**Background**

Small growers, spraying contractors and farm colleges need to treat plots that a tractor can't reach or would flatten. We want to offer them, from our catalogue, a battery quadcopter for crop spraying. It is sold as a frame complete with motors, tank and spray gear; the buyer adds propellers and battery packs. One person brings it to the field in a van or estate car.

**Goals**

- Carry 10 L of spray liquid (10 kg).
- Total thrust of at least 1.7 times the loaded weight, and at least 8 minutes in the air with a full tank.
- Spray up to 3.5 L/min, with drop size adjustable in flight apart from the flow, and the outermost outlets at least 1.3 m apart.
- Pack down by hand, without tools, to 700 x 700 x 600 mm; loose pieces may lie inside that space.
- Let a workshop change one broken arm with hand tools, without taking the others off.

**Constraints**

- About 120 a year.
- Supply 44.4 V, with about 3 kW drawn in loaded hover. The packs weigh 4 kg together.
- Propellers up to 30 inches (762 mm), held by four M4 screws on a 31 mm circle round a 17 mm pilot.
- Dry mass without packs and propellers: 11.5 kg at most.
- Survive a level landing at 4 g with a full tank.
- The satellite receiver with its compass sits at least 100 mm above the body, away from the power leads.
- Works in dust, spray mist and heat up to 40 °C. Everything wetted withstands common crop chemicals.
- Production cost of at most €2,500, for a catalogue price near €5,000.

The designer's answer:

## From 10 litres to newtons

I allow 26 kg at take-off: 11.3 kg of dry craft, 10 kg of liquid, 4 kg of packs, and propellers. Each rotor carries 26 x 9.81 / 4 = 64 N in hover. I size the frame for 118 N a rotor, 1.85 times that. A 4 g landing puts 26 x 9.81 x 4 = 1,020 N on the legs, or 255 N each.

## Four large rotors that must fit a car

Motors 1,200 mm apart across the diagonal stand 849 mm from their neighbours, which leaves 86 mm between 30-inch propellers. The arms must therefore fold, and the spray booms must come off.

| Question | Taken | Also weighed | Why it loses |
|---|---|---|---|
| Arm fold | Sideways, upright pivots | Downward, level pivots | The rotor's axis would lie level about 90 mm above the ground; a 381 mm blade hits the floor unless it is turned level |
| Supply | Two 44.4 V packs side by side | Two 22.2 V packs in series, same energy | All 180 A of full throttle would pass each pack's plug, instead of 90 A |
| Atomizing | Spinning discs | Pressure nozzles | Drop size would change with flow |
| Plates and tubes | Phenolic laminate | Carbon laminate | Lighter and stiffer, but too dear for €2,500 |
| Tank | Rotational moulding | Blow moulding | 120 a year don't repay the tool |

Each hinge sits 307 mm from the centre, with its motor 293 mm beyond. The arm starts at 45° to the body's sides, so it needs 135° to lie back along one. All four fold the same way round. The motors then end 259 mm from the centre plane; with their 44 mm radius the packed width is 606 mm.

## Arms in a cheap laminate

The tubes are 30 mm outside. Full thrust bends the stub at its clamp with 118 N x 367 mm = 43 N m. A 3 mm wall gives 1,565 mm³, so 28 MPa there, and 29 at its rivet holes. The outer tube has a 2 mm wall; even at its rivet holes, with no help from the socket, it sees 32 MPa. Phenolic laminate bears about 100 MPa in bending. But a hole can treble the stress at its edge, and flight repeats it: notch and fatigue have to be worked out, and an arm tested, before release. The price is flex: about 6 mm at the motor, taking 8 GPa.

The hinge passes 118 x 0.293 = 35 N m through flanges 38 mm high. A hooked tongue lifts a sprung 6 mm pin as the arm swings out, so the arm locks itself. The pin's 5° taper draws the flanges together.

## Rotor drive

| | Needed | Available |
|---|---|---|
| Hover torque | 64 N on a 30-inch disc: 480 W ideal / 0.7 = 690 W; at 3,120 rpm, 2.11 N m | 2.35 N m rated at 40 °C |
| Full-thrust torque | 1.85 times hover, 3.9 N m | 5 N m peak |
| Full-thrust speed | 3,120 x √1.85 = 4,240 rpm; about 4,420 in air at 40 °C | 4,500 rpm |
| Bearings | 118 N along the shaft | Two stainless 6901, about 2.5 kN dynamic each |

Direct drive covers this without gears. Stator, winding and magnets are a bought kit; base, bell and shaft are ours. The stack is 20 mm long. One of 16 mm is rated at 2 N m, but at the 11.5 kg allowed hover needs 2.11 x 26.2 / 26 = 2.13 N m, and a tenth more for the guessed efficiency: 2.35 N m. The longer stack gives 2 x 20 / 16 = 2.5 N m, which leaves 6% for air at 40 °C. It adds about 0.1 kg a motor. A lip above the upper bearing takes the thrust in metal.

## Body, legs and tank

Two 3 mm plates, 44 mm apart, hold the arm clamps and electronics. The bottom one also carries tank and legs. I estimate 116 MPa there in a hard, drifting landing, too much for phenolic, so this plate alone is G10.

Spray mist would reach the boards through open ports, louvres, fans and slots. Filter mats, 2 mm thick, therefore cover all four walls and the deck's two long ones from outside, and a slit rubber seal closes each strap slot. Soft putty fills the mast's lead slot, the gap round the whip aerial's foot and the grommets round their leads. Some mist can still creep in beside the arm clamps, so all boards that aren't potted are coated, those inside the bought modules too; plugs and the barometer's port are masked. Neither this putty nor the coating is in the model yet. The electronics in the body give off about 25 W. If the fans draw only 4 m³/h through the mats, the air inside warms by 25 W / (0.0011 m³/s x 1,130 J/m³K) = 20 K, to 60 °C on the hottest day.

The legs are two hoops of 16 x 1.5 mm tube. At the clamp's edge a leg sees 255 N x 105 mm = 26.8 N m, over 227 mm³: 118 MPa, against a yield of at least 170. The tank hangs on four bosses welded to its unbroken roof. About 11 kg at 4 g gives 108 N a boss, 0.2 MPa on the weld.

## Drops set by speed

At 1 L/min a disc of 37.5 mm radius needs (1/60) x 0.0375² x 1,257 rad/s = 0.029 N m at 12,000 rpm; its motor is rated at 0.03, which leaves too little for the drag of air and shaft seal. At 1.75 L/min the same torque holds at most about 7,000 rpm. The discs run 1.51 m apart on 18 mm booms, each held by a clevis pin with an R-clip.

## Materials and processes

| Pieces | Material | Process, and what it asks |
|---|---|---|
| Top plate, walls, deck, tray, pump plate | Phenolic laminate | Routed; flat shapes, tabs relieved at their roots |
| Bottom plate | G10 laminate | Routed |
| Arm tubes, booms | Phenolic laminate | Sawn, drilled in jigs |
| Clamps, hinges, motor mounts, tees, boom sockets | Aluminium 6061-T6 | Milled; open pockets, rounded corners |
| Motor base and bell | 6061-T6 | Turned, then milled |
| Motor shaft | Stainless steel 303 | Turned; journal and seat in one chucking |
| Pivot and latch pins | 42CrMo4 | Turned, zinc-plated |
| Hoops, skids | 6063-T6 tube | Bent soft, aged, then drilled |
| Tank | HDPE | Rotationally moulded; 3 mm wall, large radii |
| Neck, tank bosses | HDPE | Turned, spin-welded |
| Cap | PP | Turned, then milled |
| Atomizer housing | PA12 | Powder-printed, with its liquid channel inside |
| Spray disc | Acetal | Routed |
| Filter mats | Open-cell foam | Knife-cut, with self-adhesive rims |
| Strap seals | EPDM sheet | Knife-cut and slit |

Pump, filter with cock, flow meter, controllers, radios, fans, plugs and fasteners are bought.

## Leads and hoses across the joints

Each arm has its own 80 A fuse, and its speed controller sits in the motor mount. The leads cross the hinge 18.5 mm from the pivot, so a fold draws out 18.5 x 2.36 = 44 mm; they have 50 mm of slack. Liquid runs from tank to cock, filter, pump, flow meter and tee, then through the booms. A self-sealing union and a three-pole plug part each boom's hose and lead by hand.

## Assembly and service

The undercarriage comes first, with pump plate and rails; then the wired bottom plate, the tank, the arms, the walls with their mats and the top plate, and last the booms. Each arm lies on a dowel that sets reach and roll. To change one, lift off the top plate (30 screws), unplug the arm's leads and undo four clamp screws. The battery plugs stand on the bottom plate, so the top plate lifts off them.

## Check against the brief

| Target | Verdict |
|---|---|
| 10 L, 10 kg | About 10.5 L by estimate; to be tested |
| Thrust 1.7 x weight | To be tested with propellers: 4 x 118 / 255 = 1.85 on full packs, but about 1.75 at 44.4 V, where the controllers' 44 A limit cuts in, and 1.7 in air at 40 °C. If it falls short, that limit must rise, and the 90 A plugs with it |
| 8 minutes | 80% of 8 Ah at 40 A a pack = 9.6 min; to be tested |
| 44.4 V, 3 kW hover | The draw is likely missed: 4 x 690 W / 0.82 = 3.4 kW, an eighth too much. Propeller and drive together must reach 64% instead of 57%, or the client must agree to the higher draw; to be tested |
| 4 kg of packs | Counted in the 26 kg, with eight strap slots and two keyed plugs; 710 Wh in 4 kg takes 178 Wh/kg, to be confirmed for the packs chosen |
| Propellers | Met: 86 mm between tips, and 29 mm from a tip to the whip aerial; four M4 on 31 mm, 17 mm pilot |
| 3.5 L/min | To be tested: the pump is rated at 4 L/min, but the 2.5 mm channel to each disc throttles it |
| Drop size | Partly missed: disc speed sets it, but from just under 2 L/min in total the finest drops are lost; the disc motors need more torque |
| Outlets 1.3 m apart | Met: 1.51 m |
| Packed size, no tools | Met without propellers: 606 x 632 x 524 mm, booms between the skids; with folding propellers to be tested |
| One arm changed alone | Met |
| Dry mass 11.5 kg | To be weighed: about 11.3 kg by estimate, 10.9 kg of pieces and 0.4 kg of leads and hoses. That leaves 0.2 kg, and all that is still to be added must fit into it: the key, filter guard and stronger hoops below, disc motors with more torque, putty and coating |
| 4 g level landing | Hoops and tank welds hold by calculation; the tank's 3 mm roof round each boss has still to be worked out, at 40 °C; bottom plate and whole craft to be tested |
| Receiver height | Met: 127 mm above the top plate, 104 mm above the raised deck, and about 145 mm above the nearest power lead |
| Dust, mist, 40 °C | To be tested: the mats and coating in mist, and the fans and the potted speed controllers in the heat, with about 60 °C in the body by estimate |
| Crop chemicals | To be tested: besides HDPE, PP, acetal and FKM, the liquid meets nylon in pump and atomizers, and rubber and polyurethane hoses |
| 120 a year | Met: the tank's shell is the only mould |
| €2,500 | Not costed: parts and labour must be priced before release, and the longer motors add to it; served by phenolic laminate, stock tube and the tank's simple mould |

These weak spots stay open. Only friction holds a folded arm, so a 2.7 m hook-and-loop strap must come in the box and go round all four; the model lacks it so far. One arm passes the filler cap by about 8 mm. A landing on one skid doubles the hoop's stress to 236 MPa and may bend it; that takes a stronger tube. The filter bowl hangs 46 mm above the ground and needs a guard. The body can't be hosed down; I have to ask the client whether wiping will do. 
One more is graver. Unplugging both packs is the only isolation, and one pack left in keeps all four rotors live. A pull key with an anti-spark 90 A bridge in each pack's lead must cut both at once; its place, and the way of the heavy leads to it, have to be worked out.

The model that follows doesn't have the key. It must be in it before I release the craft.

design.py (build123d, millimetres) builds the pieces and their assembly, and ends with product, the parts list, where each made piece names the folder of its shop programs. Its other words: bodies: what moves as one, the first standing still; joins: how the copies of a body hold; joints: a tree, each at 0 in the pose drawn; stops: copies that meet at the end of a range; springs: their two ends; cables: drawn only; order: each copy with the way it comes from, and how far; show: about six seconds of the product at work; bends: pressed aside as the other moves; carries: the load of its use; yearly: how many are made in a year; spec: the ratings, loads, sizes and flows of such a product; drives: what moves each axis; tools: tool points with their payload; balances: it walks, flies, swims or balances. Part 1 of 4:

FILE: design.py
"""Agricultural spraying quadcopter: 1,200 mm across the motors, 10 L tank, two disc atomizers."""

from functools import cache
from math import copysign, cos, radians, sin, sqrt, tan

from build123d import *


# ---------------------------------------------------------------- sizes
# Metric screws
CLEAR = {2.5: 2.9, 3: 3.4, 4: 4.5}
PITCH = {2.5: 0.45, 3: 0.5, 4: 0.7, 5: 0.8, 6: 1.0}
SLIP = 0.15  # play of a drawn or ground tube in its socket
M4_WASHER = 0.8

TOP, PLATE, CORNER, PLATE_T, GAP = 430, 350, 35, 3, 44
CEILING = TOP - PLATE_T
FLOOR = CEILING - GAP
BELLY = FLOOR - PLATE_T
WALL_T, WALL_AT, WALL_LENGTH = 2, 171.5, 264
TAB, TAB_AT, TAB_PLAY, RELIEF = 24, 85, 0.3, 2.4
PORT_D, PORT_PITCH, PORT_Z = 15, 30.5, 400
LOUVRE_X, LOUVRE_LENGTH, LOUVRE_LEAN, LOUVRE_Z = -104, 30, 24, 406
LAMP_X, LAMP_Z, LAMP_D = 3.5, 408, 12
FAN, FAN_T, FAN_HOLES, FAN_Y, FAN_Z = 25, 10, 20, 74, 403
STRAP, STRAP_W, STRAP_X, STRAP_Y = 25, 4, (-140, -42, 42, 140), (-59, 46)
SEAL_T, SEAL_W, SEAL_L, SEAL_SLIT = 2, 14, 35, 1
MAT_T, MAT_LENGTH, MAT_PLAY, MAT_LAMP_D, MAT_WHIP_D, MAT_HEAD_D = 2, 274, 0.2, 15, 11, 5.6  # filter mats; they reach almost to the arm clamps
PILLAR_AT, PILLAR_D, POST_THREAD = 83, 7, 7
LEAD_HOLE, LEAD_HOLE_D = (152, -98), 12  # for a grommet
AERIAL_D, AERIAL_L, AERIAL_HOLE = 3, 55, 6

# Raised deck
DECK_W, DECK_L, DECK_Y, DECK_H = 154, 96, 116, 21
POST_X, POST_Y, POST_D, DECK_TAB = 72, 43, 6, 26
DECK_HOLE = (-40, 116)

# Battery plugs: XT90 faces; the chamfered end is the minus pole
PLUG_X, PLUG_Y, PLUG_W, PLUG_L, PLUG_H, PLUG_PINS, PLUG_KEY = 13.5, -135, 11, 22, 19, 11, 3.5
PLUG_SCREW_X, HOLDER_T, PLUG_FLANGE, PLUG_PIN_D = 27, 6, 3, 5
HOLDER_POST_D, HOLDER_SPIGOT_D, HOLDER_HOLE = 8, 6, 6.2

# Arms; x runs outward from the middle of the body
ARM_ANGLES = (225, 315, 45, 135)  # the first two are the black pair at the filler end
ARM_Z = FLOOR + GAP / 2
TUBE_D, TUBE_WALL = 30, 2
STUB_WALL = 3
STUB_FROM, HINGE_R, MOTOR_R = 167, 307, 600
CLAMP_R, CLAMP_T, CLAMP_W, CLAMP_SCREWS, CLAMP_GAP = (177, 197, 217), 8, 49, 41, 0.4
CLAMP_END, CLAMP_STRIP, CLAMP_FOOT, CLAMP_WAIST = 233, 8, 6, 35
CLAMP_BAYS = [(a + b) / 2 for a, b in zip(CLAMP_R, CLAMP_R[1:])]
DOWEL_R, DOWEL_D, DOWEL_L, DOWEL_SEAT, DOWEL_HOLE = CLAMP_R[0], 4, 10, 3.98, 4.1  # sets the arm's reach, and its roll to 0.2 degrees

# Slit sleeve, as on hinges and motor mounts; measured from its mouth. Epoxy fills the tube's play over the socket's whole depth
SLEEVE_D, SPOT, SPOT_D, RIVET_IN, POP_D, POP_HOLE = 34, 0.3, 7, 19, 3.2, 3.3
LUG, LUG_OUT, LUG_W, LUG_R, PINCH_AT = 8, 23.6, 10, 2.5, 20.4
SLIT, SLIT_SAW, SLIT_AT, SLIT_IN = 1, 40, 32, 2  # the slit's width, and the diameter and last place of its saw

# Hinge; the flanges meet at x = 0
INNER_MOUTH, INNER_SEAT, INNER_FLANGE = -53, -16, -12
OUTER_MOUTH, OUTER_SEAT, OUTER_FLANGE = 43, 6, 7
FLANGE_H, FLANGE_SIDE, WAY_D = 38, -26, 24
PIVOT_Y, PIVOT_D, KNUCKLE_R, EAR_R, EAR_T, EAR_ROOM, WASHER_T = 24.5, 5, 6, 5, 6, 7.5, 1
KNUCKLE_H = FLANGE_H - 2 * (EAR_T + WASHER_T + 0.15)
FOLD, EAR_CORNER, HEEL_END = 135, 2.2, 3  # a folded arm lies along the body's side
FLUTE_Y, FLUTE_L, FLUTE_DEPTH, INNER_FLUTE, OUTER_FLUTE = -4.5, 38, 1.5, 5, 3
HARNESS_Y, HARNESS_D, HARNESS_HOLE = 6, 10, 14  # the arm's leads cross the hinge in a braided sleeve

# Latch inside the hinge
# The tongue is a hook round the pivot: radii count from the pivot, and angles from the flange
TONGUE_H, TONGUE_IN, TONGUE_OUT, TONGUE_NOSE, TONGUE_ROOT = 10, 32.7, 40, 1, 3.2
RAMP_TOP, RAMP_FOOT = 15.5, 41
POCKET_H, POCKET_R, POCKET_STEPS = 14.6, 2.2, ((-16.2, 10.5), (-14.5, 0.3 - INNER_SEAT))  # y of the outer wall, and depth
# The pin's taper locks itself in the eye and draws the flanges together; it has a reserve of travel for wear
LATCH_X, LATCH_TIP, LATCH_D, LATCH_PLAY, LATCH_TRAVEL, LATCH_RESERVE = -6, -10.5, 6, 0.04, 5.5, 1
LATCH_TAPER, LATCH_NOSE, LATCH_BODY, LATCH_STEM_D, LATCH_THREAD, LATCH_EYE = 5, 5.5, 10.5, 3.8, 5, 6.5
BUSH_D, BUSH_SEAT, BUSH_FLANGE_D, BUSH_BARREL_D, BUSH_END = 8, 9.5, 10, 7.5, 1.5
KNOB_D, KNOB_H, KNOB_WAIST_D, KNOB_WAIST, KNOB_RELIEF_D, KNOB_RELIEF = 12, 6, 6, 3, 3.1, 1.5
SPRING_D, SPRING_WIRE, SPRING_FREE, SPRING_FITTED, SPRING_COILS = 5.7, 0.6, 15.5, 12, 6  # 6 N locked, 15 N drawn

# Motor mount; its origin is where the motor's axis meets the arm's
MOUNT_MOUTH, MOUNT_SEAT, MOUNT_NOSE, MOUNT_CREST, MOUNT_END = -87, -46, -51, -45, 38
MOUNT_W, MOUNT_TOP, MOUNT_BOTTOM, MOUNT_TIP, MOUNT_WALL, MOUNT_FLARE = 44, 15.5, -17.2, -12.5, 2.5, -35
BAY_FROM, BAY_TO, COVER_Z, COVER_T, COVER_X, COVER_Y, COVER_THREAD = -35, 35, -12, 1.5, 31, 15.5, 7.5
VENTS, VENT_PITCH, VENT_W, VENT_H, VENT_Z = 10, 4, 2, 11, -1.5
MOUNT_WAY_D, LEAD_SLOT_X, NOTCH_Z, BAY_R = 20, -29, -8, 4.5
ESC_L, ESC_W, ESC_H, ESC_PAD = 52, 34, 12, 0.5

# Motor, size 8020; z from the top of its mount
MOTOR_D, MOTOR_H, BELL_TOP_D, BELL_RIM, BELL_SPIGOT, BELL_WEB = 88, 39.5, 79, 31, 28.5, 2
WINDOWS, WINDOW_Z, WINDOW_H, WINDOW_R, WINDOW_CUTTER = 10, 32.5, 4.5, 37, 20
PROP_PCD, PILOT_D, PILOT_H = 31, 17, 1.5  # propeller face: 4 x M4 round the pilot
BASE_D, BASE_T, BASE_HUB_D, BASE_HUB, BASE_PCD = 83, 3.5, 50, 7.5, 40
BASE_SLOTS, BASE_SLOT_R, BASE_SLOT_W, BASE_SLOT_ARC = 4, 32, 11, 44
STATOR_D, STATOR_BORE, STATOR_Z, STATOR_H, SLOTS, POLES = 80, 30, 8, 20, 36, 40
YOKE_D, YOKE_Z, AIR_GAP = 85, 4.5, 0.4
SHAFT_D, SHAFT_SEAT_D, BEARING_D, BEARING_W, BEARING_Z, RACE_D = 12, 13, 24, 6, (0.1, 23.5), 15.5
BEARING_TOP = BEARING_Z[1] + BEARING_W
LIP_D, LIP_T, RETAINER_T = 21, 1.5, 1.5
BEARING_SEAT_D, JOURNAL_D = BEARING_D + 0.02, SHAFT_D + 0.006  # G7 with retaining compound, and k5, for bearing 6901
SHAFT_THREAD, SHAFT_CENTRE, SHAFT_END = 8, 1.5, BEARING_Z[0] + 0.2  # it ends short, so that the retainer clamps the inner rings
TUBE_TOP = BEARING_TOP + LIP_T
SPACER_D, SPACER_BORE, SPACER_L = BEARING_D - 0.2, SHAFT_D + 0.2, BEARING_Z[1] - BEARING_Z[0] - BEARING_W

# Undercarriage; heights along a leg count from the skid's axis
SPLAY, SKID_X, SKID_Z, HOOP_Y, HOOP_Z, HOOP_R = 7, 219, 20, 120, 368.5, 35
LEG_D, LEG_WALL = 16, 1.5
SKID_D, SKID_WALL, SKID_FRONT, SKID_KNEE, SKID_TAIL, SKID_RISE, SKID_R, FOAM_D = 20, 1.5, -283, 255, 72, 30, 80, 40
FOOT_D, FOOT_H, FOOT_SPIGOT, FOOT_BOLT, FOOT_HEEL = 25, 21, 42, 28, -6
RAIL_D, RAIL_WALL, RAIL_AT, CROSS_Y = 12, 1, (96, 120), 82
TEE_H, TEE_W, TEE_RING, TEE_NOSE, TEE_NECK, TEE_REACH, TEE_BOLT = 16, 17, 2.5, 4.5, 6, 21, 14.5
SIDE_RAIL = 2 * (HOOP_Y - LEG_D / 2 - TEE_NECK - 0.5)
RAIL_X = SKID_X - RAIL_AT[0] * sin(radians(SPLAY))
RAIL_Z = SKID_Z + RAIL_AT[0] * cos(radians(SPLAY))
CROSS_RAIL = 2 * (RAIL_X - RAIL_D / 2 - TEE_NECK - 0.5)
SADDLE_X, SADDLE_T, SADDLE_W, SADDLE_SCREWS, SADDLE_UNDER = 108, 12, 30, 22, 11

# Booms; x runs outward, square to the leg
BOOM_AT = sum(RAIL_AT) / 2
BOOM_D, BOOM_WALL, BOOM_SEAT, BOOM_TIP, BOOM_BOLT = 18, 1, 11, 533, 36
SOCKET_T, SOCKET_W, SOCKET_H, SOCKET_D, SOCKET_END, SOCKET_BOLTS, SOCKET_WAYS = 18, 32, 40, 23, 45, 22, 9
SOCKET_CHAMFER, SOCKET_WAY_D = 3, 7
# A boom comes off by hand: a clevis pin ISO 2341 B with an R-clip holds it, and its hose and lead part behind the socket
CLEVIS_D, CLEVIS_L, CLEVIS_HOLE, CLEVIS_HEAD_D, CLEVIS_HEAD, CLEVIS_EYE_D, CLEVIS_END, R_CLIP_WIRE, R_CLIP_LEG = 3, 26, 3.1, 5, 1, 0.8, 1.6, 0.7, 6
UNION_D, UNION_L, UNION_GRIP, BOOM_HOSE_D, HOSE_TAIL = 12, 40, 15, 6, 25  # the hose's tail leaves the socket before the lead's plug enters it
MR30_W, MR30_H, MR30_L, MR30_NOSE, MR30_Y = 11.5, 5.2, 13, 6, -63
MR30_OUT = (RAIL_D + MR30_H) / 2  # the fixed half is tied to the inner side of the upper rail

# Atomizer; its origin is the boom's tip
ATOMIZER_X, HOUSING_FLOOR, HOUSING_BOTTOM, SKIRT_H, SKIRT_T = 17, -33.5, -36.5, 2, 1.3
SPINNER_D, SPINNER_L, SPINNER_FIN_D, SPINNER_FINS = 28, 31, 29.4, (1.5, 4.5, 7.5)
SPINNER_SCREWS, SPINNER_BOSS_D, SPINDLE_D, SPINDLE_THREAD, DOG_D, DOG_W, DOG_H = 19, 10, 4, 7.5, 8, 6, 2
RING_D, RING_T, RING_SCREW, WEB_W = 24, 7, 14.5, 12
RING_SLIT = 2.6  # lets the loosest collar grip before its ears meet
BARB_R, BARB_ANGLE, BARB_Z, BARB_L, BARB_D, CHANNEL_D, RIB_D = 19, -120, -16, 8, 4.6, 2.5, 7.6
DISC_D, DISC_Z, DISC_T, DISC_HUB, DISC_HUB_D, DISC_RIM, DISC_BORE = 75, -42.4, 2, 5, 11, 2, 4.1
TEETH, TOOTH_L, TOOTH_H, TOOTH_GAP = 36, 6.5, 2, 3

# Tank
TANK_R, TANK_TOP, TANK_RIM, SUMP_Z, SUMP_R, TANK_WALL = 168, 355, 240, 195, 25, 3
BILGE_R, SHOULDER_R, GROOVE_AT, GROOVE_R = 45, 14, 180, 26
SPOUT_Y, SPOUT_R, SPOUT_ROOT_Y, SPOUT_ROOT_R, SPOUT_TOP, SPOUT_UNDER, SPOUT_SLOPE = -217, 41, -120, 56, 352, 312, 23
NECK_D, NECK_H, NECK_PITCH = 56, 18, 3
NECK_BORE, NECK_HOLE, NECK_RELIEF_D, NECK_RELIEF, NECK_FLANGE_D, NECK_FLANGE = 42, 47, 52, 6, 60, 1.5
BEAD_D, BEAD_W, BEAD_H, BASKET_SEAT_D, BASKET_SEAT, BASKET_L = 49, 1, 0.8, 45, 3.5, 36
NECK_TOP = SPOUT_TOP + NECK_H
CROWN_R, CROWN_H = 100, 5  # keeps the top from warping
CAP_D, CAP_H, CAP_T, CAP_FLATS, GASKET_T, GASKET_SQUEEZED = 68, 17, 3, 12, 2, 1.7
HANGER_X, HANGER_Y, HANGER_D, HANGER_PILOT = 132, 42, 12, 2
BOSS_D, BOSS_H, BOSS_FOOT_D, BOSS_FOOT, BOSS_BORE, BOSS_RECESS_D, BOSS_RECESS = 18, 9, 30, 3, 6.9, 14, 2
INSERT_D, INSERT_L, INSERT_FLANGE_D, INSERT_FLANGE = 7, 9, 13, 1.5
HANGER_L = BELLY - TANK_TOP - BOSS_H
OUTLET_D, OUTLET_HOLE, OUTLET_Z = 12, 16, SUMP_Z - 15

# Pump and its plate
PUMP_PLATE_W, PUMP_PLATE_L, PUMP_PLATE_SCREWS = 124, 2 * CROSS_Y, 104
CLIP_W, CLIP_WALL, CLIP_TAB, CLIP_REACH = 9, 2, 1, 14  # rubber-lined clips DIN 3016 hang the plate on the undrilled rails
PUMP_PLATE_Z = RAIL_Z - RAIL_D / 2 - CLIP_WALL - PLATE_T
PUMP_X, PUMP_Y, PUMP_DROP, PUMP_FEET = -20, -12, 28, (50, 70)
PUMP_FOOT_T, BUFFER_D, BUFFER_NECK, BUFFER_LIP = 3, 12, 8, 3
BUFFER_H = PUMP_FOOT_T + 2 * BUFFER_LIP
COCK_Y, COCK_DROP, COCK_D, COCK_BORE, COCK_INLET, COCK_SCREWS = 62, 16, 14, 6.5, 20, [(0, -17), (-36, -17)]
FILTER_X, FILTER_D, FILTER_H, FILTER_OUTLET, DRAIN_X, DRAIN_DROP = -25, 26, 58, -56, 16, 40
METER_X, METER_Y, METER_EARS, HOSE_TEE_Y, HOSE_TEE_EARS, HOSE_LIFT, EAR_H = 37, -10, 41, 50, 12, 9, 3

# Receiver mast; z from the top plate
MAST_AT, MAST_D, MAST_TOP, MAST_FEET, MAST_FOOT_T = (-95, 143), 6, 127, 24, 2.5
FORK_D, FORK_H, FORK_W, MAST_PIVOT, MAST_PIN_D, MAST_EYE_D = 12, 14, 3.2, 9, 2, 2.15
FORK_BACK, FORK_FLOOR, BLADE_T = 3.05, 5.3, 3
FORK_TURN = 90  # the mast folds to the left, between the body and the folded arm
MAST_TAIL, MAST_SHOULDER, MAST_THREAD, COLLAR_H, COLLAR_TURNS = 2.6, 8.2, 22, 10, 4
PLATFORM_D, PLATFORM_H, PLATFORM_T, PLATFORM_BORE, GNSS_PCD = 30, 10, 2, 6.1, 23
GNSS, GNSS_H, GNSS_CORNER, GNSS_RING = 72, 16, 8, 52
MAST_SLOT, MAST_SLOT_SIZE = (-97, 108), (26, 12)
WHIP_Y, WHIP_LENGTH, WHIP_LEAN = -186, 124, 5.5

# Boards and modules
BOARD_LIFT, POWER_W, POWER_L, POWER_T, POWER_CORNER, POWER_SCREWS = 5, 120, 100, 2, 4, (72, 72)
XT60_AT, XT60_PINS, XT90_Y, XT90_PINS = (51, 32), 7.2, -36, 10.9
TRAY_W, TRAY_EAR, TRAY_LIFT, PAD_T = 54, 10, 14, 3
SPRAY_X, SPRAY_W, SPRAY_L, SPRAY_T, SPRAY_CORNER, SPRAY_SCREWS = -122, 72, 64, 1.6, 3, (64, 56)
FAN_SOCKETS, FAN_SOCKET_X, FAN_SOCKET_Y, FAN_SOCKET_PITCH = ("fan 1", "fan 2", "fan 3", "fan 4"), -22, 27, 8
SPRAY_PORTS = {"supply": (18, 20), "signal": (29, -2), "pump": (-20, -27), "left disc": (-2, -27), "right disc": (18, -27),
               **{name: (FAN_SOCKET_X + k * FAN_SOCKET_PITCH, FAN_SOCKET_Y) for k, name in enumerate(FAN_SOCKETS)}}
AUX_X, AUX_Y = 10, 39
REGULATOR_X, MODULE_Y = 122, 100
DRIVER_Y, DRIVER_W, DRIVER_L, DRIVER_H = -62, 16, 30, 8
DISC_PORTS = ("right disc", "left disc")
BOARD_Z = FLOOR + BOARD_LIFT
TRAY_Z = BOARD_Z + POWER_T + TRAY_LIFT

# ---------------------------------------------------------------- features
X, Y, Z = Vector(1, 0, 0), Vector(0, 1, 0), Vector(0, 0, 1)
LOW = (Align.CENTER, Align.CENTER, Align.MIN)
CUT = Mode.SUBTRACT
SIGNS = (1, -1)


def corners(width, length):
    return [(i * width / 2, j * length / 2) for i in SIGNS for j in SIGNS]


def polar(radius, angle):
    return radius * cos(radians(angle)), radius * sin(radians(angle))


def rod(start, along, d, length, mode=Mode.ADD):
    with Locations(Plane(start, z_dir=along)):
        Cylinder(d / 2, length, align=LOW, mode=mode)


def bore(start, along, d, depth):
    rod(start, along, d, depth, CUT)


def cross_bore(middle, along, d, length):
    bore(Vector(middle) - along * length / 2, along, d, length)


def tapped(start, along, d, depth):
    """A blind thread, with its core hole three pitches deeper."""
    bore(start, along, d, depth)
    bore(start, along, d - PITCH[d], depth + 3 * PITCH[d])


def lead_in(start, along, d, size=0.4):
    with Locations(Plane(start, z_dir=along)):
        Cone(d / 2 + size, d / 2, size, align=LOW, mode=CUT)


def block(xs, ys, zs, mode=Mode.ADD):
    with Locations([(min(xs), min(ys), min(zs))]):
        Box(*(abs(b - a) for a, b in (xs, ys, zs)), align=Align.MIN, mode=mode)


def nearest(sketch, *points):
    return [sketch.vertices().sort_by_distance((*p, 0))[0] for p in points]


def pear(r1, r2, distance):
    """Two circles on x, at 0 and at distance, and the tangents between them."""
    c = (r1 - r2) / distance
    s = sqrt(1 - c * c)
    with BuildSketch() as plan:
        with BuildLine():
            ThreePointArc((r1 * c, r1 * s), (-r1, 0), (r1 * c, -r1 * s))
            ThreePointArc((distance + r2 * c, r2 * s), (distance + r2, 0), (distance + r2 * c, -r2 * s))
            for k in SIGNS:
                Line((r1 * c, k * r1 * s), (distance + r2 * c, k * r2 * s))
        make_face()
    return plan.sketch


def section(*points):
    """Half the section of a round piece: (radius, height) from corner to corner."""
    with BuildSketch(Plane.XZ) as half:
        Polygon(*points, align=None)
    return half.sketch


def ring(outside, inside, height):
    with BuildPart() as part:
        Cylinder(outside / 2, height, align=LOW)
        bore((0, 0, 0), Z, inside, height)
    return part.part


# ---------------------------------------------------------------- body
ROOT_SCREWS = [(r * cos(radians(a)) - s * sin(radians(a)), r * sin(radians(a)) + s * cos(radians(a)))
               for a in ARM_ANGLES for r in CLAMP_R for s in (CLAMP_SCREWS / 2, -CLAMP_SCREWS / 2)]
PILLARS = corners(2 * PILLAR_AT, 2 * PILLAR_AT)
POSTS = [(x, DECK_Y + y) for x, y in corners(2 * POST_X, 2 * POST_Y)]
MAST_SCREWS = [(MAST_AT[0] + x, MAST_AT[1] + y) for x, y in corners(MAST_FEET, MAST_FEET)]
PLUG_SCREWS = [(s * PLUG_SCREW_X, PLUG_Y) for s in SIGNS]
SADDLES = corners(2 * SADDLE_X, 2 * HOOP_Y)
SADDLE_HOLES = [(x, y + s * SADDLE_SCREWS / 2) for x, y in SADDLES for s in SIGNS]
HANGERS = corners(2 * HANGER_X, 2 * HANGER_Y)
POWER_HOLES = corners(*POWER_SCREWS)
SPRAY_HOLES = [(SPRAY_X + x, y) for x, y in corners(*SPRAY_SCREWS)]
LEAD_HOLES = [(s * LEAD_HOLE[0], LEAD_HOLE[1]) for s in SIGNS]
AERIALS = [(x, -y) for x, y in LEAD_HOLES]
WALL_SLOTS = corners(2 * TAB_AT, 2 * WALL_AT), corners(2 * WALL_AT, 2 * TAB_AT)
DECK_SLOTS = [(0, s * POST_Y) for s in SIGNS], [(s * POST_X, 0) for s in SIGNS]
TOP_DECK_SLOTS = [[(x, DECK_Y + y) for x, y in row] for row in DECK_SLOTS]
STRAP_SLOTS = [(x, y) for x in STRAP_X for y in STRAP_Y]
PLUGS = [(s * PLUG_X, PLUG_Y) for s in SIGNS]
PORTS = [(k * PORT_PITCH, PORT_Z - FLOOR) for k in (-3, -2, -1, 1, 2, 3)]
LOUVRES = [(LOUVRE_X + k * PORT_PITCH, LOUVRE_Z - FLOOR) for k in range(7)]
LAMP_HOLE, LAMP_HOLE_D = (LAMP_X, LAMP_Z - FLOOR), LAMP_D + 0.2
FAN_PORTS = [(s * FAN_Y, FAN_Z - FLOOR) for s in SIGNS]
FAN_SCREW_HOLES = [(x + u, y + v) for x, y in FAN_PORTS for u, v in corners(FAN_HOLES, FAN_HOLES)]
DECK_PORTS, DECK_PORT_D = [(x, DECK_H / 2) for x in (-57, -40, 40, 57)], 10


def tab_slots(tab, along_x, along_y):
    for places, turn in ((along_x, 0), (along_y, 90)):
        with Locations(*places):
            SlotCenterToCenter(tab + TAB_PLAY, WALL_T + TAB_PLAY, rotation=turn, mode=CUT)


def holes(d, places):
    with Locations(*places):
        Circle(d / 2, mode=CUT)


def plate_outline():
    with BuildSketch() as plan:
        Rectangle(PLATE, PLATE)
        chamfer(plan.vertices(), CORNER)
        fillet(plan.vertices(), 3)
        tab_slots(TAB, *WALL_SLOTS)
        holes(CLEAR[3], ROOT_SCREWS + PILLARS)
    return plan.sketch


def plug_face(grown=0):
    with BuildSketch() as face:
        Rectangle(PLUG_W, PLUG_L)
        chamfer(face.vertices().group_by(Axis.Y)[0], PLUG_KEY)
        fillet(face.vertices(), 1.3)
        if grown:
            offset(amount=grown)
    return face.sketch


@cache
def make_top_plate():
    opening = plug_face(0.3)
    with BuildPart() as part:
        with BuildSketch():
            add(plate_outline())
            holes(CLEAR[3], POSTS + MAST_SCREWS + PLUG_SCREWS)
            holes(LEAD_HOLE_D, [DECK_HOLE])
            tab_slots(DECK_TAB, *TOP_DECK_SLOTS)
            with Locations(*STRAP_SLOTS):
                SlotOverall(STRAP, STRAP_W, rotation=90, mode=CUT)
            with Locations(*PLUGS):
                add(opening, mode=CUT)
            with Locations(MAST_SLOT):
                SlotOverall(*MAST_SLOT_SIZE, mode=CUT)
        extrude(amount=PLATE_T)
    return part.part


@cache
def make_bottom_plate():
    with BuildPart() as part:
        with BuildSketch():
            add(plate_outline())
            holes(CLEAR[3], SADDLE_HOLES + POWER_HOLES + SPRAY_HOLES + PLUG_SCREWS)
            holes(CLEAR[4], HANGERS)
            holes(LEAD_HOLE_D, LEAD_HOLES)
            holes(AERIAL_HOLE, AERIALS)
        extrude(amount=PLATE_T)
    return part.part


def wall_outline(length, height, tab, tabs_at, over):
    """A wall with tabs on both edges, relieved at their roots; y = 0 is its lower edge."""
    with BuildSketch() as plan:
        Rectangle(length, height - 0.2, align=(Align.CENTER, Align.MIN))
        with Locations(*[(x, -PLATE_T) for x in tabs_at]):
            Rectangle(tab, PLATE_T + height + over, align=(Align.CENTER, Align.MIN))
        holes(RELIEF, [(x + s * (tab + RELIEF) / 2, y) for x in tabs_at for s in SIGNS for y in (0, height - 0.2)])
    return plan.sketch


def end_wall_outline():
    with BuildSketch() as plan:
        add(wall_outline(WALL_LENGTH, GAP, TAB, (-TAB_AT, TAB_AT), PLATE_T))
        holes(PORT_D, PORTS)
        with Locations(*LOUVRES):
            SlotOverall(LOUVRE_LENGTH, 2.2, rotation=90 - LOUVRE_LEAN, mode=CUT)
    return plan.sketch


@cache
def make_front_wall():
    with BuildPart() as part:
        with BuildSketch():
            add(end_wall_outline())
            holes(LAMP_HOLE_D, [LAMP_HOLE])
        extrude(amount=WALL_T)
    return part.part


@cache
def make_rear_wall():
    with BuildPart() as part:
        extrude(end_wall_outline(), WALL_T)
    return part.part


@cache
def make_side_wall():
    with BuildPart() as part:
        with BuildSketch():
            add(wall_outline(WALL_LENGTH, GAP, TAB, (-TAB_AT, TAB_AT), PLATE_T))
            holes(FAN - 3, FAN_PORTS)
            holes(CLEAR[2.5], FAN_SCREW_HOLES)
        extrude(amount=WALL_T)
    return part.part


@cache
def make_deck():
    with BuildPart() as part:
        with BuildSketch():
            RectangleRounded(DECK_W, DECK_L, 3)
            holes(CLEAR[3], corners(2 * POST_X, 2 * POST_Y))
            tab_slots(DECK_TAB, *DECK_SLOTS)
        extrude(amount=WALL_T)
    return part.part


@cache
def make_deck_long_wall():
    with BuildPart() as part:
        with BuildSketch():
            add(wall_outline(2 * POST_X - POST_D - 1, DECK_H, DECK_TAB, (0,), WALL_T))
            holes(DECK_PORT_D, DECK_PORTS)
            with Locations((0, DECK_H / 2)):
                SlotOverall(54, 6, mode=CUT)
        extrude(amount=WALL_T)
    return part.part


@cache
def make_deck_short_wall():
    with BuildPart() as part:
        extrude(wall_outline(2 * POST_Y - POST_D - 1, DECK_H, DECK_TAB, (0,), WALL_T), WALL_T)
    return part.part


def mat_outline(length, height):
    """A filter mat for the outside of a wall; y = 0 is the wall's lower edge."""
    with BuildSketch() as plan:
        with Locations((0, MAT_PLAY)):
            Rectangle(length, height - 2 * MAT_PLAY, align=(Align.CENTER, Align.MIN))
    return plan.sketch


@cache
def make_front_mat():
    with BuildPart() as part:
        with BuildSketch():
            add(mat_outline(MAT_LENGTH, GAP))
            holes(MAT_LAMP_D, [LAMP_HOLE])
            holes(MAT_WHIP_D, [PORTS[0]])
        extrude(amount=MAT_T)
    return part.part


@cache
def make_rear_mat():
    with BuildPart() as part:
        extrude(mat_outline(MAT_LENGTH, GAP), MAT_T)
    return part.part


@cache
def make_side_mat():
    """Covers both fans, and leaves the heads of their screws free."""
    with BuildPart() as part:
        with BuildSketch():
            add(mat_outline(MAT_LENGTH, GAP))
            holes(MAT_HEAD_D, FAN_SCREW_HOLES)
        extrude(amount=MAT_T)
    return part.part


@cache
def make_deck_mat():
    with BuildPart() as part:
        extrude(mat_outline(2 * POST_X - POST_D - 5, DECK_H), MAT_T)
    return part.part


@cache
def make_strap_seal():
    """Lies under a strap slot; its slit closes round the strap."""
    with BuildPart() as part:
        with BuildSketch():
            RectangleRounded(SEAL_W, SEAL_L, 3)
            SlotOverall(STRAP, SEAL_SLIT, rotation=90, mode=CUT)
        extrude(amount=SEAL_T)
    return part.part


@cache
def make_pillar():
    with BuildPart() as part:
        Cylinder(PILLAR_D / 2, GAP, align=LOW)
        tapped((0, 0, 0), Z, 3, POST_THREAD)
        tapped((0, 0, GAP), -Z, 3, POST_THREAD)
    return part.part


@cache
def make_deck_post():
    with BuildPart() as part:
        Cylinder(POST_D / 2, DECK_H, align=LOW)
        tapped((0, 0, 0), Z, 3, POST_THREAD)
        tapped((0, 0, DECK_H), -Z, 3, POST_THREAD)
    return part.part


def clamp_half(d, width, height, thickness):
    """Half of a split tube clamp; the tube runs along x through the origin."""
    with BuildSketch(Plane.YZ) as face:
        with Locations((0, CLAMP_GAP / 2)):
            Rectangle(width, height - CLAMP_GAP / 2, align=(Align.CENTER, Align.MIN))
        Circle(d / 2, mode=CUT)
    extrude(face.sketch, thickness / 2, both=True)


FOOT_SCREWS = [(r, s * CLAMP_SCREWS / 2) for r in CLAMP_R for s in SIGNS]
DRAW_SCREWS = [(r, s * CLAMP_SCREWS / 2) for r in CLAMP_BAYS for s in SIGNS]
CLAMP_FROM, CLAMP_TO, CLAMP_BAY = CLAMP_R[0] - CLAMP_T / 2, CLAMP_R[-1] + CLAMP_T / 2, CLAMP_R[1] - CLAMP_R[0] - CLAMP_T


def root_clamp():
    """Half of an arm's seat: three ribs on two strips, their feet tapped for the plate, and a collar outside the body."""
    with BuildPart() as part:
        block((CLAMP_FROM, CLAMP_TO), (-CLAMP_W / 2, CLAMP_W / 2), (0, GAP / 2))
        rod((CLAMP_TO, 0, 0), X, SLEEVE_D, CLAMP_END - CLAMP_TO)
        split(bisect_by=Plane.XY.offset(CLAMP_GAP / 2))
        bore((0, 0, 0), X, TUBE_D, CLAMP_END)
        for r in CLAMP_BAYS:
            block((r - CLAMP_BAY / 2, r + CLAMP_BAY / 2), (-CLAMP_W, CLAMP_W), (CLAMP_STRIP, GAP), CUT)
        for s in SIGNS:
            block((CLAMP_FROM, CLAMP_TO), (s * CLAMP_WAIST / 2, s * CLAMP_W), (CLAMP_STRIP, GAP / 2 - CLAMP_FOOT), CUT)
        for x, y in FOOT_SCREWS:
            bore((x, y, GAP / 2), -Z, 3, CLAMP_FOOT)
    return part.part


@cache
def make_upper_root_clamp():
    """Drawn down by four screws from above: an arm stays clamped while the top plate is off, and comes out alone"""
    with BuildPart() as part:
        add(root_clamp())
        for x, y in DRAW_SCREWS:
            bore((x, y, 0), Z, CLEAR[3], CLAMP_STRIP)
    return part.part


@cache
def make_lower_root_clamp():
    with BuildPart() as part:
        add(root_clamp())
        for x, y in DRAW_SCREWS:
            bore((x, y, 0), Z, 3, CLAMP_STRIP)
        bore((DOWEL_R, 0, 0), Z, DOWEL_SEAT, GAP / 2)
        lead_in((DOWEL_R, 0, GAP / 2), -Z, DOWEL_SEAT, 0.3)
    return part.part


@cache
def make_plug_holder():
    """Takes the battery plugs one way round only, and traps their flanges under the top plate"""
    plugs, seat = [(s * PLUG_X, 0) for s in SIGNS], plug_face(1.7)
    with BuildPart() as part:
        with BuildSketch():
            RectangleRounded(2 * PLUG_SCREW_X + 16, PLUG_L + 10, 4)
            holes(HOLDER_HOLE, [(s * PLUG_SCREW_X, 0) for s in SIGNS])
            with Locations(*plugs):
                SlotOverall(PLUG_L - 1, PLUG_W - 1, rotation=90, mode=CUT)
        extrude(amount=HOLDER_T)
        with BuildSketch(Plane.XY.offset(HOLDER_T)):
            with Locations(*plugs):
                add(seat)
        extrude(amount=-PLUG_FLANGE, mode=CUT)
    return part.part


HOLDER_POST_H = GAP - 0.1
HOLDER_POST_PROFILE = [(0, 0), (HOLDER_POST_D / 2, 0), (HOLDER_POST_D / 2, GAP - HOLDER_T), (HOLDER_SPIGOT_D / 2, GAP - HOLDER_T),
                       (HOLDER_SPIGOT_D / 2, HOLDER_POST_H - 0.4), (HOLDER_SPIGOT_D / 2 - 0.4, HOLDER_POST_H), (0, HOLDER_POST_H)]


@cache
def make_holder_post():
    """Carries the plug holder on the bottom plate, so that the top plate lifts off the wired plugs"""
    with BuildPart() as part:
        revolve(section(*HOLDER_POST_PROFILE), Axis.Z)
        tapped((0, 0, 0), Z, 3, POST_THREAD)
        tapped((0, 0, HOLDER_POST_H), -Z, 3, POST_THREAD)
    return part.part


@cache
def make_controller_tray():
    across, along = POWER_SCREWS
    with BuildPart() as part:
        with BuildSketch() as plan:
            Rectangle(TRAY_W, along)
            with Locations(*[(0, s * along / 2) for s in SIGNS]):
                SlotCenterToCenter(across, TRAY_EAR)
            fillet(nearest(plan.sketch_local, *corners(TRAY_W, along - TRAY_EAR)), 8)
            holes(CLEAR[3], POWER_HOLES)
        extrude(amount=WALL_T)
    return part.part


@cache
def make_damping_pad():
    with BuildPart() as part:
        with BuildSketch():
            RectangleRounded(36, 50, 3)
            RectangleRounded(16, 30, 3, mode=CUT)
        extrude(amount=PAD_T)
    return part.part


# ---------------------------------------------------------------- arms
def sleeve(mouth, length, seat, head=1):
    """A slit socket for the arm tube. In the plane mouth, z runs into the socket and x toward the pinch lug;
    the screws' heads lie on the side head of y."""
    point = lambda *p: mouth.from_local_coords(p)
    inward, across = mouth.z_dir, mouth.y_dir * head
    rod(mouth.origin, inward, SLEEVE_D, length)
    with BuildSketch(mouth) as lug:
        Circle(SLEEVE_D / 2)
        Rectangle(LUG_OUT, LUG_W, align=(Align.MIN, Align.CENTER))
        fillet(nearest(lug.sketch_local, *[(SLEEVE_D / 2, s * LUG_W / 2) for s in SIGNS]), LUG_R)
    extrude(lug.sketch, LUG, dir=inward)
    bore(mouth.origin, inward, TUBE_D + SLIP, seat)
    lead_in(mouth.origin, inward, TUBE_D + SLIP, 0.5)
    with BuildSketch(Plane(point(SLIT_AT, 0, 0), inward, across)) as slit:
        SlotCenterToCenter(2 * SLIT_IN, SLIT_SAW)
    extrude(slit.sketch, SLIT / 2, both=True, mode=CUT)
    bore(point(PINCH_AT, 0, LUG / 2), across, CLEAR[3], LUG_W)
    bore(point(PINCH_AT, 0, LUG / 2), -across, 3, LUG_W)
    cross_bore(point(0, 0, RIVET_IN), across, POP_HOLE, SLEEVE_D)
    for s in SIGNS:
        bore(point(0, s * (SLEEVE_D / 2 - SPOT), RIVET_IN), mouth.y_dir * s, SPOT_D, 2)


def mouth_plane(x, inward, lug):
    return Plane((x, 0, 0), lug, inward)


INNER_SLEEVE = mouth_plane(INNER_MOUTH, X, -Y)
OUTER_SLEEVE = mouth_plane(OUTER_MOUTH, -X, -Y)
MOUNT_SLEEVE = mouth_plane(MOUNT_MOUTH, X, -Z)
STUB_LENGTH = HINGE_R + INNER_SEAT - STUB_FROM
ARM_FROM = HINGE_R + OUTER_SEAT
ARM_LENGTH = MOTOR_R + MOUNT_SEAT - ARM_FROM
STUB_HOLES = [(HINGE_R + INNER_MOUTH + RIVET_IN - STUB_FROM, Z)]
ARM_HOLES = [(OUTER_MOUTH - RIVET_IN - OUTER_SEAT, Z), (MOTOR_R + MOUNT_MOUTH + RIVET_IN - ARM_FROM, Y)]


def drilled_tube(d, wall, length, cross_holes, hole=CLEAR[3]):
    """A tube along x, with holes through both walls at (distance, direction)."""
    with BuildPart() as part:
        rod((0, 0, 0), X, d, length)
        bore((0, 0, 0), X, d - 2 * wall, length)
        for x, along in cross_holes:
            cross_bore((x, 0, 0), along, hole, d)
    return part.part


@cache
def make_stub_tube():
    with BuildPart() as part:
        add(drilled_tube(TUBE_D, STUB_WALL, STUB_LENGTH, STUB_HOLES, POP_HOLE))
        bore((DOWEL_R - STUB_FROM, 0, 0), -Z, DOWEL_HOLE, TUBE_D)
    return part.part


@cache
def make_arm_tube():
    return drilled_tube(TUBE_D, TUBE_WALL, ARM_LENGTH, ARM_HOLES, POP_HOLE)


def flutes(x, width):
    for s in SIGNS:
        with BuildSketch(Plane.XY.offset(s * FLANGE_H / 2)) as flute:
            with Locations((x, FLUTE_Y)):
                SlotOverall(FLUTE_L, width, rotation=90)
        extrude(flute.sketch, -s * FLUTE_DEPTH, mode=CUT)


def round_pivot(radius, angle):
    x, y = polar(radius, -90 - angle)
    return x, PIVOT_Y + y


LATCH_R = (LATCH_D - LATCH_PLAY) / 2
LATCH_TIP_R = LATCH_R - LATCH_NOSE * tan(radians(LATCH_TAPER))
EYE_WAY = Vector(*polar(1, 90 - LATCH_TAPER))  # the eye leans, so that its far wall lies along the pin's taper
EYE_AT = Vector(LATCH_X - LATCH_TIP_R, LATCH_TIP) + Vector(*polar(LATCH_EYE / 2, -LATCH_TAPER))


@cache
def make_inner_hinge():
    half, neck = FLANGE_H / 2, PIVOT_Y - KNUCKLE_R
    with BuildPart() as part:
        block((INNER_FLANGE, 0), (FLANGE_SIDE, PIVOT_Y + KNUCKLE_R), (-half, half))
        for s in SIGNS:
            with BuildSketch(Plane.XY.offset(s * KNUCKLE_H / 2)):
                with Locations((-EAR_ROOM, neck)):
                    RectangleRounded(20, 20, EAR_CORNER, align=Align.MIN)
                with Locations(Pos(0, PIVOT_Y) * Rot(0, 0, FOLD)):  # the heel is bevelled to stop the folded ear at the far end of its flat side
                    Rectangle(-INNER_FLANGE, 2 * EAR_R, align=(Align.MIN, Align.CENTER))
                with Locations((0, PIVOT_Y + HEEL_END)):
                    Rectangle(-INNER_FLANGE, KNUCKLE_R, align=(Align.MAX, Align.MIN))
            extrude(amount=s * half, mode=CUT)
        rod((0, PIVOT_Y, -KNUCKLE_H / 2), Z, 2 * KNUCKLE_R, KNUCKLE_H)
        cross_bore((0, PIVOT_Y, 0), Z, PIVOT_D, FLANGE_H)
        sleeve(INNER_SLEEVE, INNER_FLANGE - INNER_MOUTH, INNER_SEAT - INNER_MOUTH, -1)
        bore((0, 0, 0), -X, WAY_D, -INNER_SEAT)
        lead_in((0, 0, 0), -X, WAY_D, 1)
        for wall, depth in POCKET_STEPS:
            with BuildSketch(Plane.YZ):
                RectangleRounded(-wall, POCKET_H, POCKET_R, align=(Align.MAX, Align.CENTER))
            extrude(amount=-depth, mode=CUT)
        bore((LATCH_X, FLANGE_SIDE, 0), Y, BUSH_D, -FLANGE_SIDE)
        lead_in((LATCH_X, FLANGE_SIDE, 0), Y, BUSH_D, 0.3)
        flutes(INNER_FLANGE / 2, INNER_FLUTE)
    return part.part


@cache
def make_outer_hinge():
    half, neck = FLANGE_H / 2, PIVOT_Y - KNUCKLE_R - 0.5
    with BuildPart() as part:
        block((0, OUTER_FLANGE), (FLANGE_SIDE, neck), (-half, half))
        for s in SIGNS:
            with BuildSketch(Plane.XY.offset(s * half)):
                with Locations((0, PIVOT_Y)):
                    Circle(EAR_R)
                with Locations((0, neck)):
                    Rectangle(OUTER_FLANGE, PIVOT_Y + EAR_R - neck, align=Align.MIN)
            extrude(amount=-s * EAR_T)
        fillet([part.edges().filter_by(Axis.X).sort_by_distance((OUTER_FLANGE / 2, neck, s * (half - EAR_T)))[0] for s in SIGNS], 1.6)
        cross_bore((0, PIVOT_Y, 0), Z, PIVOT_D, FLANGE_H)
        lead_in((0, PIVOT_Y, half), -Z, PIVOT_D, 0.3)
        with BuildSketch() as tongue:  # its ramp passes under the resting pin, and lifts it at less than 30 degrees
            foot = TONGUE_IN + TONGUE_NOSE
            with BuildLine():
                crest = RadiusArc(round_pivot(TONGUE_OUT, 0), round_pivot(TONGUE_OUT, RAMP_TOP), TONGUE_OUT)
                ramp = ThreePointArc(crest @ 1, round_pivot(sqrt(TONGUE_OUT * foot), (RAMP_TOP + RAMP_FOOT) / 2), round_pivot(foot, RAMP_FOOT))
                back = RadiusArc(round_pivot(TONGUE_IN, 0), round_pivot(TONGUE_IN, RAMP_FOOT), TONGUE_IN)
                Line(ramp @ 1, back @ 1)
                Polyline(back @ 0, (0, 0), (OUTER_SEAT, 0), crest @ 0 + X * OUTER_SEAT, crest @ 0)
            make_face()
            fillet(nearest(tongue.sketch_local, round_pivot(TONGUE_IN, 0)), TONGUE_ROOT)
        extrude(amount=TONGUE_H / 2, both=True)
        cross_bore(EYE_AT, EYE_WAY, LATCH_EYE, 2 * LATCH_EYE)
        sleeve(OUTER_SLEEVE, OUTER_MOUTH - OUTER_FLANGE, OUTER_MOUTH - OUTER_SEAT)
        bore((0, HARNESS_Y, 0), X, HARNESS_HOLE, OUTER_SEAT)
        flutes(OUTER_FLANGE / 2, OUTER_FLUTE)
    return part.part


PIN_SHANK = FLANGE_H + 0.1
PIN_PROFILE = [(0, 1.2), (3.2, 1.2), (3.5, 0.9), (3.5, 0), (PIVOT_D / 2 - 0.025, 0), (PIVOT_D / 2 - 0.025, -PIN_SHANK - 1.7),
               (PIVOT_D / 2 - 0.325, -PIN_SHANK - 2), (0, -PIN_SHANK - 2)]
CLIP_GROOVE_D, CLIP_GROOVE_W = 4, 0.75  # for the E-clip DIN 6799 4


@cache
def make_pivot_pin():
    with BuildPart() as part:
        revolve(section(*PIN_PROFILE), Axis.Z)
        with Locations((0, 0, -PIN_SHANK - CLIP_GROOVE_W)):
            add(ring(PIVOT_D + 1, CLIP_GROOVE_D, CLIP_GROOVE_W), mode=CUT)
    return part.part


LATCH_SHOULDER = LATCH_BODY + SPRING_FITTED + BUSH_END + LATCH_RESERVE
LATCH_LENGTH, LATCH_STEM_R = LATCH_SHOULDER + KNOB_H, (LATCH_STEM_D - LATCH_PLAY) / 2
LATCH_STOP, LATCH_STOP_R = LATCH_BODY + SPRING_FITTED - LATCH_TRAVEL, SPRING_D / 2 - SPRING_WIRE - 0.05
LATCH_PROFILE = [(0, 0), (LATCH_TIP_R - 0.5, 0), (LATCH_TIP_R + 0.3 * tan(radians(LATCH_TAPER)), 0.3), (LATCH_R, LATCH_NOSE),
                 (LATCH_R, LATCH_BODY - 0.6), (LATCH_R - 0.3, LATCH_BODY), (LATCH_STOP_R, LATCH_BODY), (LATCH_STOP_R, LATCH_STOP), (LATCH_STEM_R, LATCH_STOP),
                 (LATCH_STEM_R, LATCH_SHOULDER), (1.5, LATCH_SHOULDER), (1.5, LATCH_LENGTH - 0.4), (1.1, LATCH_LENGTH), (0, LATCH_LENGTH)]


@cache
def make_latch_pin():
    with BuildPart() as part:
        revolve(section(*LATCH_PROFILE), Axis.Z)
    return part.part


BUSH_HEAD = LATCH_BODY + SPRING_FITTED + BUSH_END + FLANGE_SIDE - LATCH_TIP
BUSH_PROFILE = [(0, -BUSH_SEAT), (BUSH_D / 2 - 0.2, -BUSH_SEAT), (BUSH_D / 2 + 0.015, 0.5 - BUSH_SEAT), (BUSH_D / 2 + 0.015, 0), (BUSH_FLANGE_D / 2, 0),
                (BUSH_FLANGE_D / 2, 1), (BUSH_BARREL_D / 2, 1), (BUSH_BARREL_D / 2, BUSH_HEAD - 0.7), (BUSH_BARREL_D / 2 - 0.7, BUSH_HEAD), (0, BUSH_HEAD)]


@cache
def make_latch_bush():
    """Guides the pin's body at one end and its stem at the other; z = 0 is its shoulder."""
    with BuildPart() as part:
        revolve(section(*BUSH_PROFILE), Axis.Z)
        bore((0, 0, -BUSH_SEAT), Z, LATCH_D, BUSH_SEAT + BUSH_HEAD - BUSH_END)
        bore((0, 0, 0), Z, LATCH_STEM_D, BUSH_HEAD)
    return part.part


KNOB_PROFILE = [(0, 0), (KNOB_WAIST_D / 2, 0), (KNOB_WAIST_D / 2, KNOB_WAIST), (KNOB_D / 2 - 0.3, KNOB_WAIST), (KNOB_D / 2, KNOB_WAIST + 0.3),
                (KNOB_D / 2, KNOB_H - 1.2), (KNOB_D / 2 - 2, KNOB_H), (0, KNOB_H)]


@cache
def make_latch_knob():
    with BuildPart() as part:
        revolve(section(*KNOB_PROFILE), Axis.Z)
        bore((0, 0, 0), Z, 3, KNOB_H)
        bore((0, 0, 0), Z, KNOB_RELIEF_D, KNOB_RELIEF)
    return part.part


@cache
def make_latch_spring():
    return ring(SPRING_D, SPRING_D - 2 * SPRING_WIRE, SPRING_FITTED)


COVER_SCREWS = corners(2 * COVER_X, 2 * COVER_Y)
MOTOR_SCREWS = [polar(BASE_PCD / 2, a) for a in range(45, 360, 90)]
ROOF = MOUNT_TOP - MOUNT_WALL
BAY_W = MOUNT_W - 2 * MOUNT_WALL
NOTCH_W = 2 * COVER_Y - 8
VENT_X = [(k - (VENTS - 1) / 2) * VENT_PITCH for k in range(VENTS)]

@cache
def make_motor_mount():
    half, nose = MOUNT_W / 2, SLEEVE_D / 2 + 0.2
    with BuildPart() as part:
        with BuildSketch(Plane.XY.offset(MOUNT_BOTTOM)) as plan:
            side = [(MOUNT_NOSE, nose), (MOUNT_NOSE + 4, nose), (MOUNT_FLARE, half), (MOUNT_END, half)]
            Polygon(*[(x, -y) for x, y in side], *side[::-1], align=None)
            for (x, y), radius in zip(side[1:], (12, 16, 3)):
                fillet(nearest(plan.sketch_local, (x, y), (x, -y)), radius)
        extrude(amount=MOUNT_TOP - MOUNT_BOTTOM)
        with BuildSketch(Plane.XZ):  # the underside rises toward the end
            Polygon((MOUNT_FLARE, MOUNT_BOTTOM), (MOUNT_END, MOUNT_BOTTOM), (MOUNT_END, MOUNT_TIP), align=None)
        extrude(amount=half, both=True, mode=CUT)
        with BuildSketch(Plane.YZ.offset(MOUNT_NOSE)) as crest:  # the sleeve runs out on the top face
            Circle(SLEEVE_D / 2)
            Rectangle(SLEEVE_D, MOUNT_TOP, align=(Align.CENTER, Align.MIN))
            fillet(nearest(crest.sketch_local, *[(s * 7, MOUNT_TOP) for s in SIGNS]), 8.5)
            split(bisect_by=Plane.XZ.offset(1 - MOUNT_TOP), keep=Keep.BOTTOM)
        extrude(amount=MOUNT_CREST - MOUNT_NOSE)
        sleeve(MOUNT_SLEEVE, MOUNT_NOSE - MOUNT_MOUTH, MOUNT_SEAT - MOUNT_MOUTH)
        bore((MOUNT_SEAT, 0, 0), X, MOUNT_WAY_D, BAY_FROM - MOUNT_SEAT + 1)
        with BuildSketch(Plane.XY.offset(MOUNT_BOTTOM)):  # seat of the cover
            RectangleRounded(BAY_TO - BAY_FROM, BAY_W, 3.5)
        extrude(amount=COVER_Z + COVER_T - MOUNT_BOTTOM, mode=CUT)
        block((BAY_TO - 5, MOUNT_END), (-NOTCH_W / 2, NOTCH_W / 2), (MOUNT_BOTTOM, NOTCH_Z), CUT)
        with BuildSketch(Plane.XY.offset(ROOF)) as bay:  # the controller's bay, with a boss in each corner
            Rectangle(BAY_TO - BAY_FROM, NOTCH_W)
            Rectangle(2 * COVER_X - 8, BAY_W)
            bosses = [(x - copysign(4, x), y - copysign(4, y)) for x, y in COVER_SCREWS]
            fillet([corner for corner in bay.vertices() if corner not in nearest(bay.sketch_local, *bosses)], BAY_R)
            fillet(nearest(bay.sketch_local, *bosses), 3)
        extrude(amount=MOUNT_BOTTOM - ROOF, mode=CUT)
        for x, y in COVER_SCREWS:
            tapped((x, y, COVER_Z + COVER_T), Z, 3, COVER_THREAD)
        with BuildSketch(Plane.XY.offset(ROOF)):
            Circle(LIP_D / 2)
            with Locations(*MOTOR_SCREWS):
                Circle(CLEAR[4] / 2)
            with Locations((LEAD_SLOT_X, 0)):
                SlotOverall(21, 7, rotation=90)
        extrude(amount=MOUNT_WALL, mode=CUT)
        with BuildSketch(Plane.XZ):
            with Locations(*[(x, VENT_Z) for x in VENT_X]):
                SlotOverall(VENT_H, VENT_W, rotation=90)
        extrude(amount=half, both=True, mode=CUT)
    return part.part


@cache
def make_mount_cover():
    """Closes the bay from below, and takes the controller's heat"""
    with BuildPart() as part:
        with BuildSketch():
            RectangleRounded(BAY_TO - BAY_FROM - 0.6, BAY_W - 0.6, 3.5)
            holes(CLEAR[3], COVER_SCREWS)
        extrude(amount=COVER_T)
    return part.part


# ---------------------------------------------------------------- motors
BASE_OUTSIDE = [(BASE_D / 2, 0), (BASE_D / 2, BASE_T), (BASE_HUB_D / 2, BASE_T), (BASE_HUB_D / 2, BASE_HUB), (STATOR_BORE / 2 + 2, BASE_HUB),
                (STATOR_BORE / 2 + 2, STATOR_Z), (STATOR_BORE / 2 - 0.02, STATOR_Z), (STATOR_BORE / 2 - 0.02, TUBE_TOP - 0.5),
                (STATOR_BORE / 2 - 0.52, TUBE_TOP)]


@cache
def make_motor_base():
    with BuildPart() as part:
        revolve(section((0, 0), *BASE_OUTSIDE, (0, TUBE_TOP)), Axis.Z)
        bore((0, 0, 0), Z, LIP_D, TUBE_TOP)
        bore((0, 0, 0), Z, BEARING_SEAT_D, BEARING_TOP)  # both bearings slide in from below, between the lip and the motor mount
        lead_in((0, 0, 0), Z, BEARING_SEAT_D)
        for x, y in MOTOR_SCREWS:
            bore((x, y, 0), Z, 4, BASE_HUB)
        with BuildSketch():
            with BuildLine(mode=Mode.PRIVATE) as path:
                CenterArc((0, 0), BASE_SLOT_R, -BASE_SLOT_ARC / 2, BASE_SLOT_ARC)
            for angle in range(0, 360, 360 // BASE_SLOTS):
                SlotArc(path.wire(), BASE_SLOT_W, rotation=angle)
        extrude(amount=BASE_T, mode=CUT)
    return part.part


BELL_OUTSIDE = [(YOKE_D / 2 - 0.42, BELL_SPIGOT), (YOKE_D / 2 - 0.02, BELL_SPIGOT + 0.4), (YOKE_D / 2 - 0.02, BELL_RIM), (MOTOR_D / 2, BELL_RIM),
                (MOTOR_D / 2, BELL_RIM + 0.6), (BELL_TOP_D / 2, MOTOR_H)]
BELL_HUB_R, BELL_HUB_Z, BELL_STEP = 20, 32.5, 34.5
BELL_INSIDE_R = (40.2, 38)
PROP_HOLES = [polar(PROP_PCD / 2, a) for a in range(0, 360, 90)]


@cache
def make_motor_bell():
    """With its shaft and magnet ring it is balanced to G6.3, by putty under the web."""
    wide, narrow = BELL_INSIDE_R
    web = MOTOR_H - BELL_WEB
    with BuildPart() as part:
        revolve(section((0, BEARING_TOP), (RACE_D / 2, BEARING_TOP), (RACE_D / 2, BELL_HUB_Z), (BELL_HUB_R, BELL_HUB_Z), (BELL_HUB_R, web), (narrow, web),
                        (narrow, BELL_STEP), (wide, BELL_STEP), (wide, BELL_SPIGOT), *BELL_OUTSIDE, (0, MOTOR_H)), Axis.Z)
        bore((0, 0, 0), Z, SHAFT_SEAT_D, MOTOR_H)
        lead_in((0, 0, MOTOR_H), -Z, SHAFT_SEAT_D)
        for x, y in PROP_HOLES:
            bore((x, y, 0), Z, 4, MOTOR_H)
            lead_in((x, y, MOTOR_H), -Z, 4)
        for k in range(WINDOWS):
            bore((*polar(WINDOW_R + WINDOW_CUTTER / 2, k * 360 / WINDOWS), WINDOW_Z), Z, WINDOW_CUTTER, WINDOW_H)
    return part.part


SHAFT_PROFILE = [(0, SHAFT_END), (SHAFT_D / 2 - 0.6, SHAFT_END), (JOURNAL_D / 2, SHAFT_END + 0.6),
                 (JOURNAL_D / 2, BEARING_TOP + 0.2), (SHAFT_SEAT_D / 2 + 0.02, BEARING_TOP + 1.4), (SHAFT_SEAT_D / 2 + 0.02, MOTOR_H), (PILOT_D / 2, MOTOR_H),
                 (PILOT_D / 2, MOTOR_H + PILOT_H - 0.4), (PILOT_D / 2 - 0.4, MOTOR_H + PILOT_H), (0, MOTOR_H + PILOT_H)]


@cache
def make_motor_shaft():
    with BuildPart() as part:
        revolve(section(*SHAFT_PROFILE), Axis.Z)
        tapped((0, 0, SHAFT_END), Z, 4, SHAFT_THREAD)
        lead_in((0, 0, MOTOR_H + PILOT_H), -Z, 0, SHAFT_CENTRE)
    return part.part


@cache
def make_bearing_spacer():
    return ring(SPACER_D, LIP_D, SPACER_L)


@cache
def make_inner_spacer():
    """Backs the upper inner ring while the shaft is pressed in against the lower one, so that the balls carry none of that force."""
    return ring(RACE_D, SPACER_BORE, SPACER_L)


@cache
def make_shaft_retainer():
    return ring(RACE_D, CLEAR[4], RETAINER_T)


TOOTH_W, TOOTH_ROOT, COIL_W, COIL_END = 2.4, 27.5, 4.6, 2.5


@cache
def make_stator_core():
    with BuildPart() as part:
        with BuildSketch(Plane.XY.offset(STATOR_Z)):
            Circle(STATOR_D / 2)
            Circle(STATOR_D / 2 - 1.2, mode=CUT)
            with PolarLocations(STATOR_D / 2, SLOTS, 180 / SLOTS):
                Rectangle(4, 1.6, mode=CUT)
            with PolarLocations(TOOTH_ROOT - 1, SLOTS):
                Rectangle(STATOR_D / 2 - TOOTH_ROOT + 0.4, TOOTH_W, align=(Align.MIN, Align.CENTER))
            Circle(TOOTH_ROOT)
            Circle(STATOR_BORE / 2, mode=CUT)
            with PolarLocations(21.2, 10):
                Circle(4, mode=CUT)
        extrude(amount=STATOR_H)
    return part.part


@cache
def make_stator_winding():
    with BuildPart() as part:
        with BuildSketch(*[Plane((*polar(TOOTH_ROOT + 0.5, a), STATOR_Z + STATOR_H / 2), Z, (*polar(1, a), 0)) for a in range(0, 360, 360 // SLOTS)]):
            SlotOverall(STATOR_H + 2 * COIL_END, COIL_W)
            Rectangle(STATOR_H, TOOTH_W, mode=CUT)
        extrude(amount=STATOR_D / 2 - TOOTH_ROOT - 2)
        with Locations((0, 0, STATOR_Z - COIL_END - 1)):
            add(ring(2 * TOOTH_ROOT + 8, 2 * TOOTH_ROOT + 3, 1.8))
    return part.part


@cache
def make_magnet_ring():
    with BuildPart() as part:
        with Locations((0, 0, YOKE_Z)):
            add(ring(MOTOR_D, YOKE_D, BELL_RIM - YOKE_Z))
        with BuildSketch(Plane.XY.offset(STATOR_Z)):
            with PolarLocations(STATOR_D / 2 + AIR_GAP, POLES):
                Rectangle(2.4, 5.4, align=(Align.MIN, Align.CENTER))
        extrude(amount=STATOR_H)
    return part.part


# ---------------------------------------------------------------- undercarriage
LEG_WAY = Vector(-sin(radians(SPLAY)), 0, cos(radians(SPLAY)))
LEG_OUT = Vector(cos(radians(SPLAY)), 0, sin(radians(SPLAY)))
LEG_CORNER = (HOOP_Z - SKID_Z) / cos(radians(SPLAY))
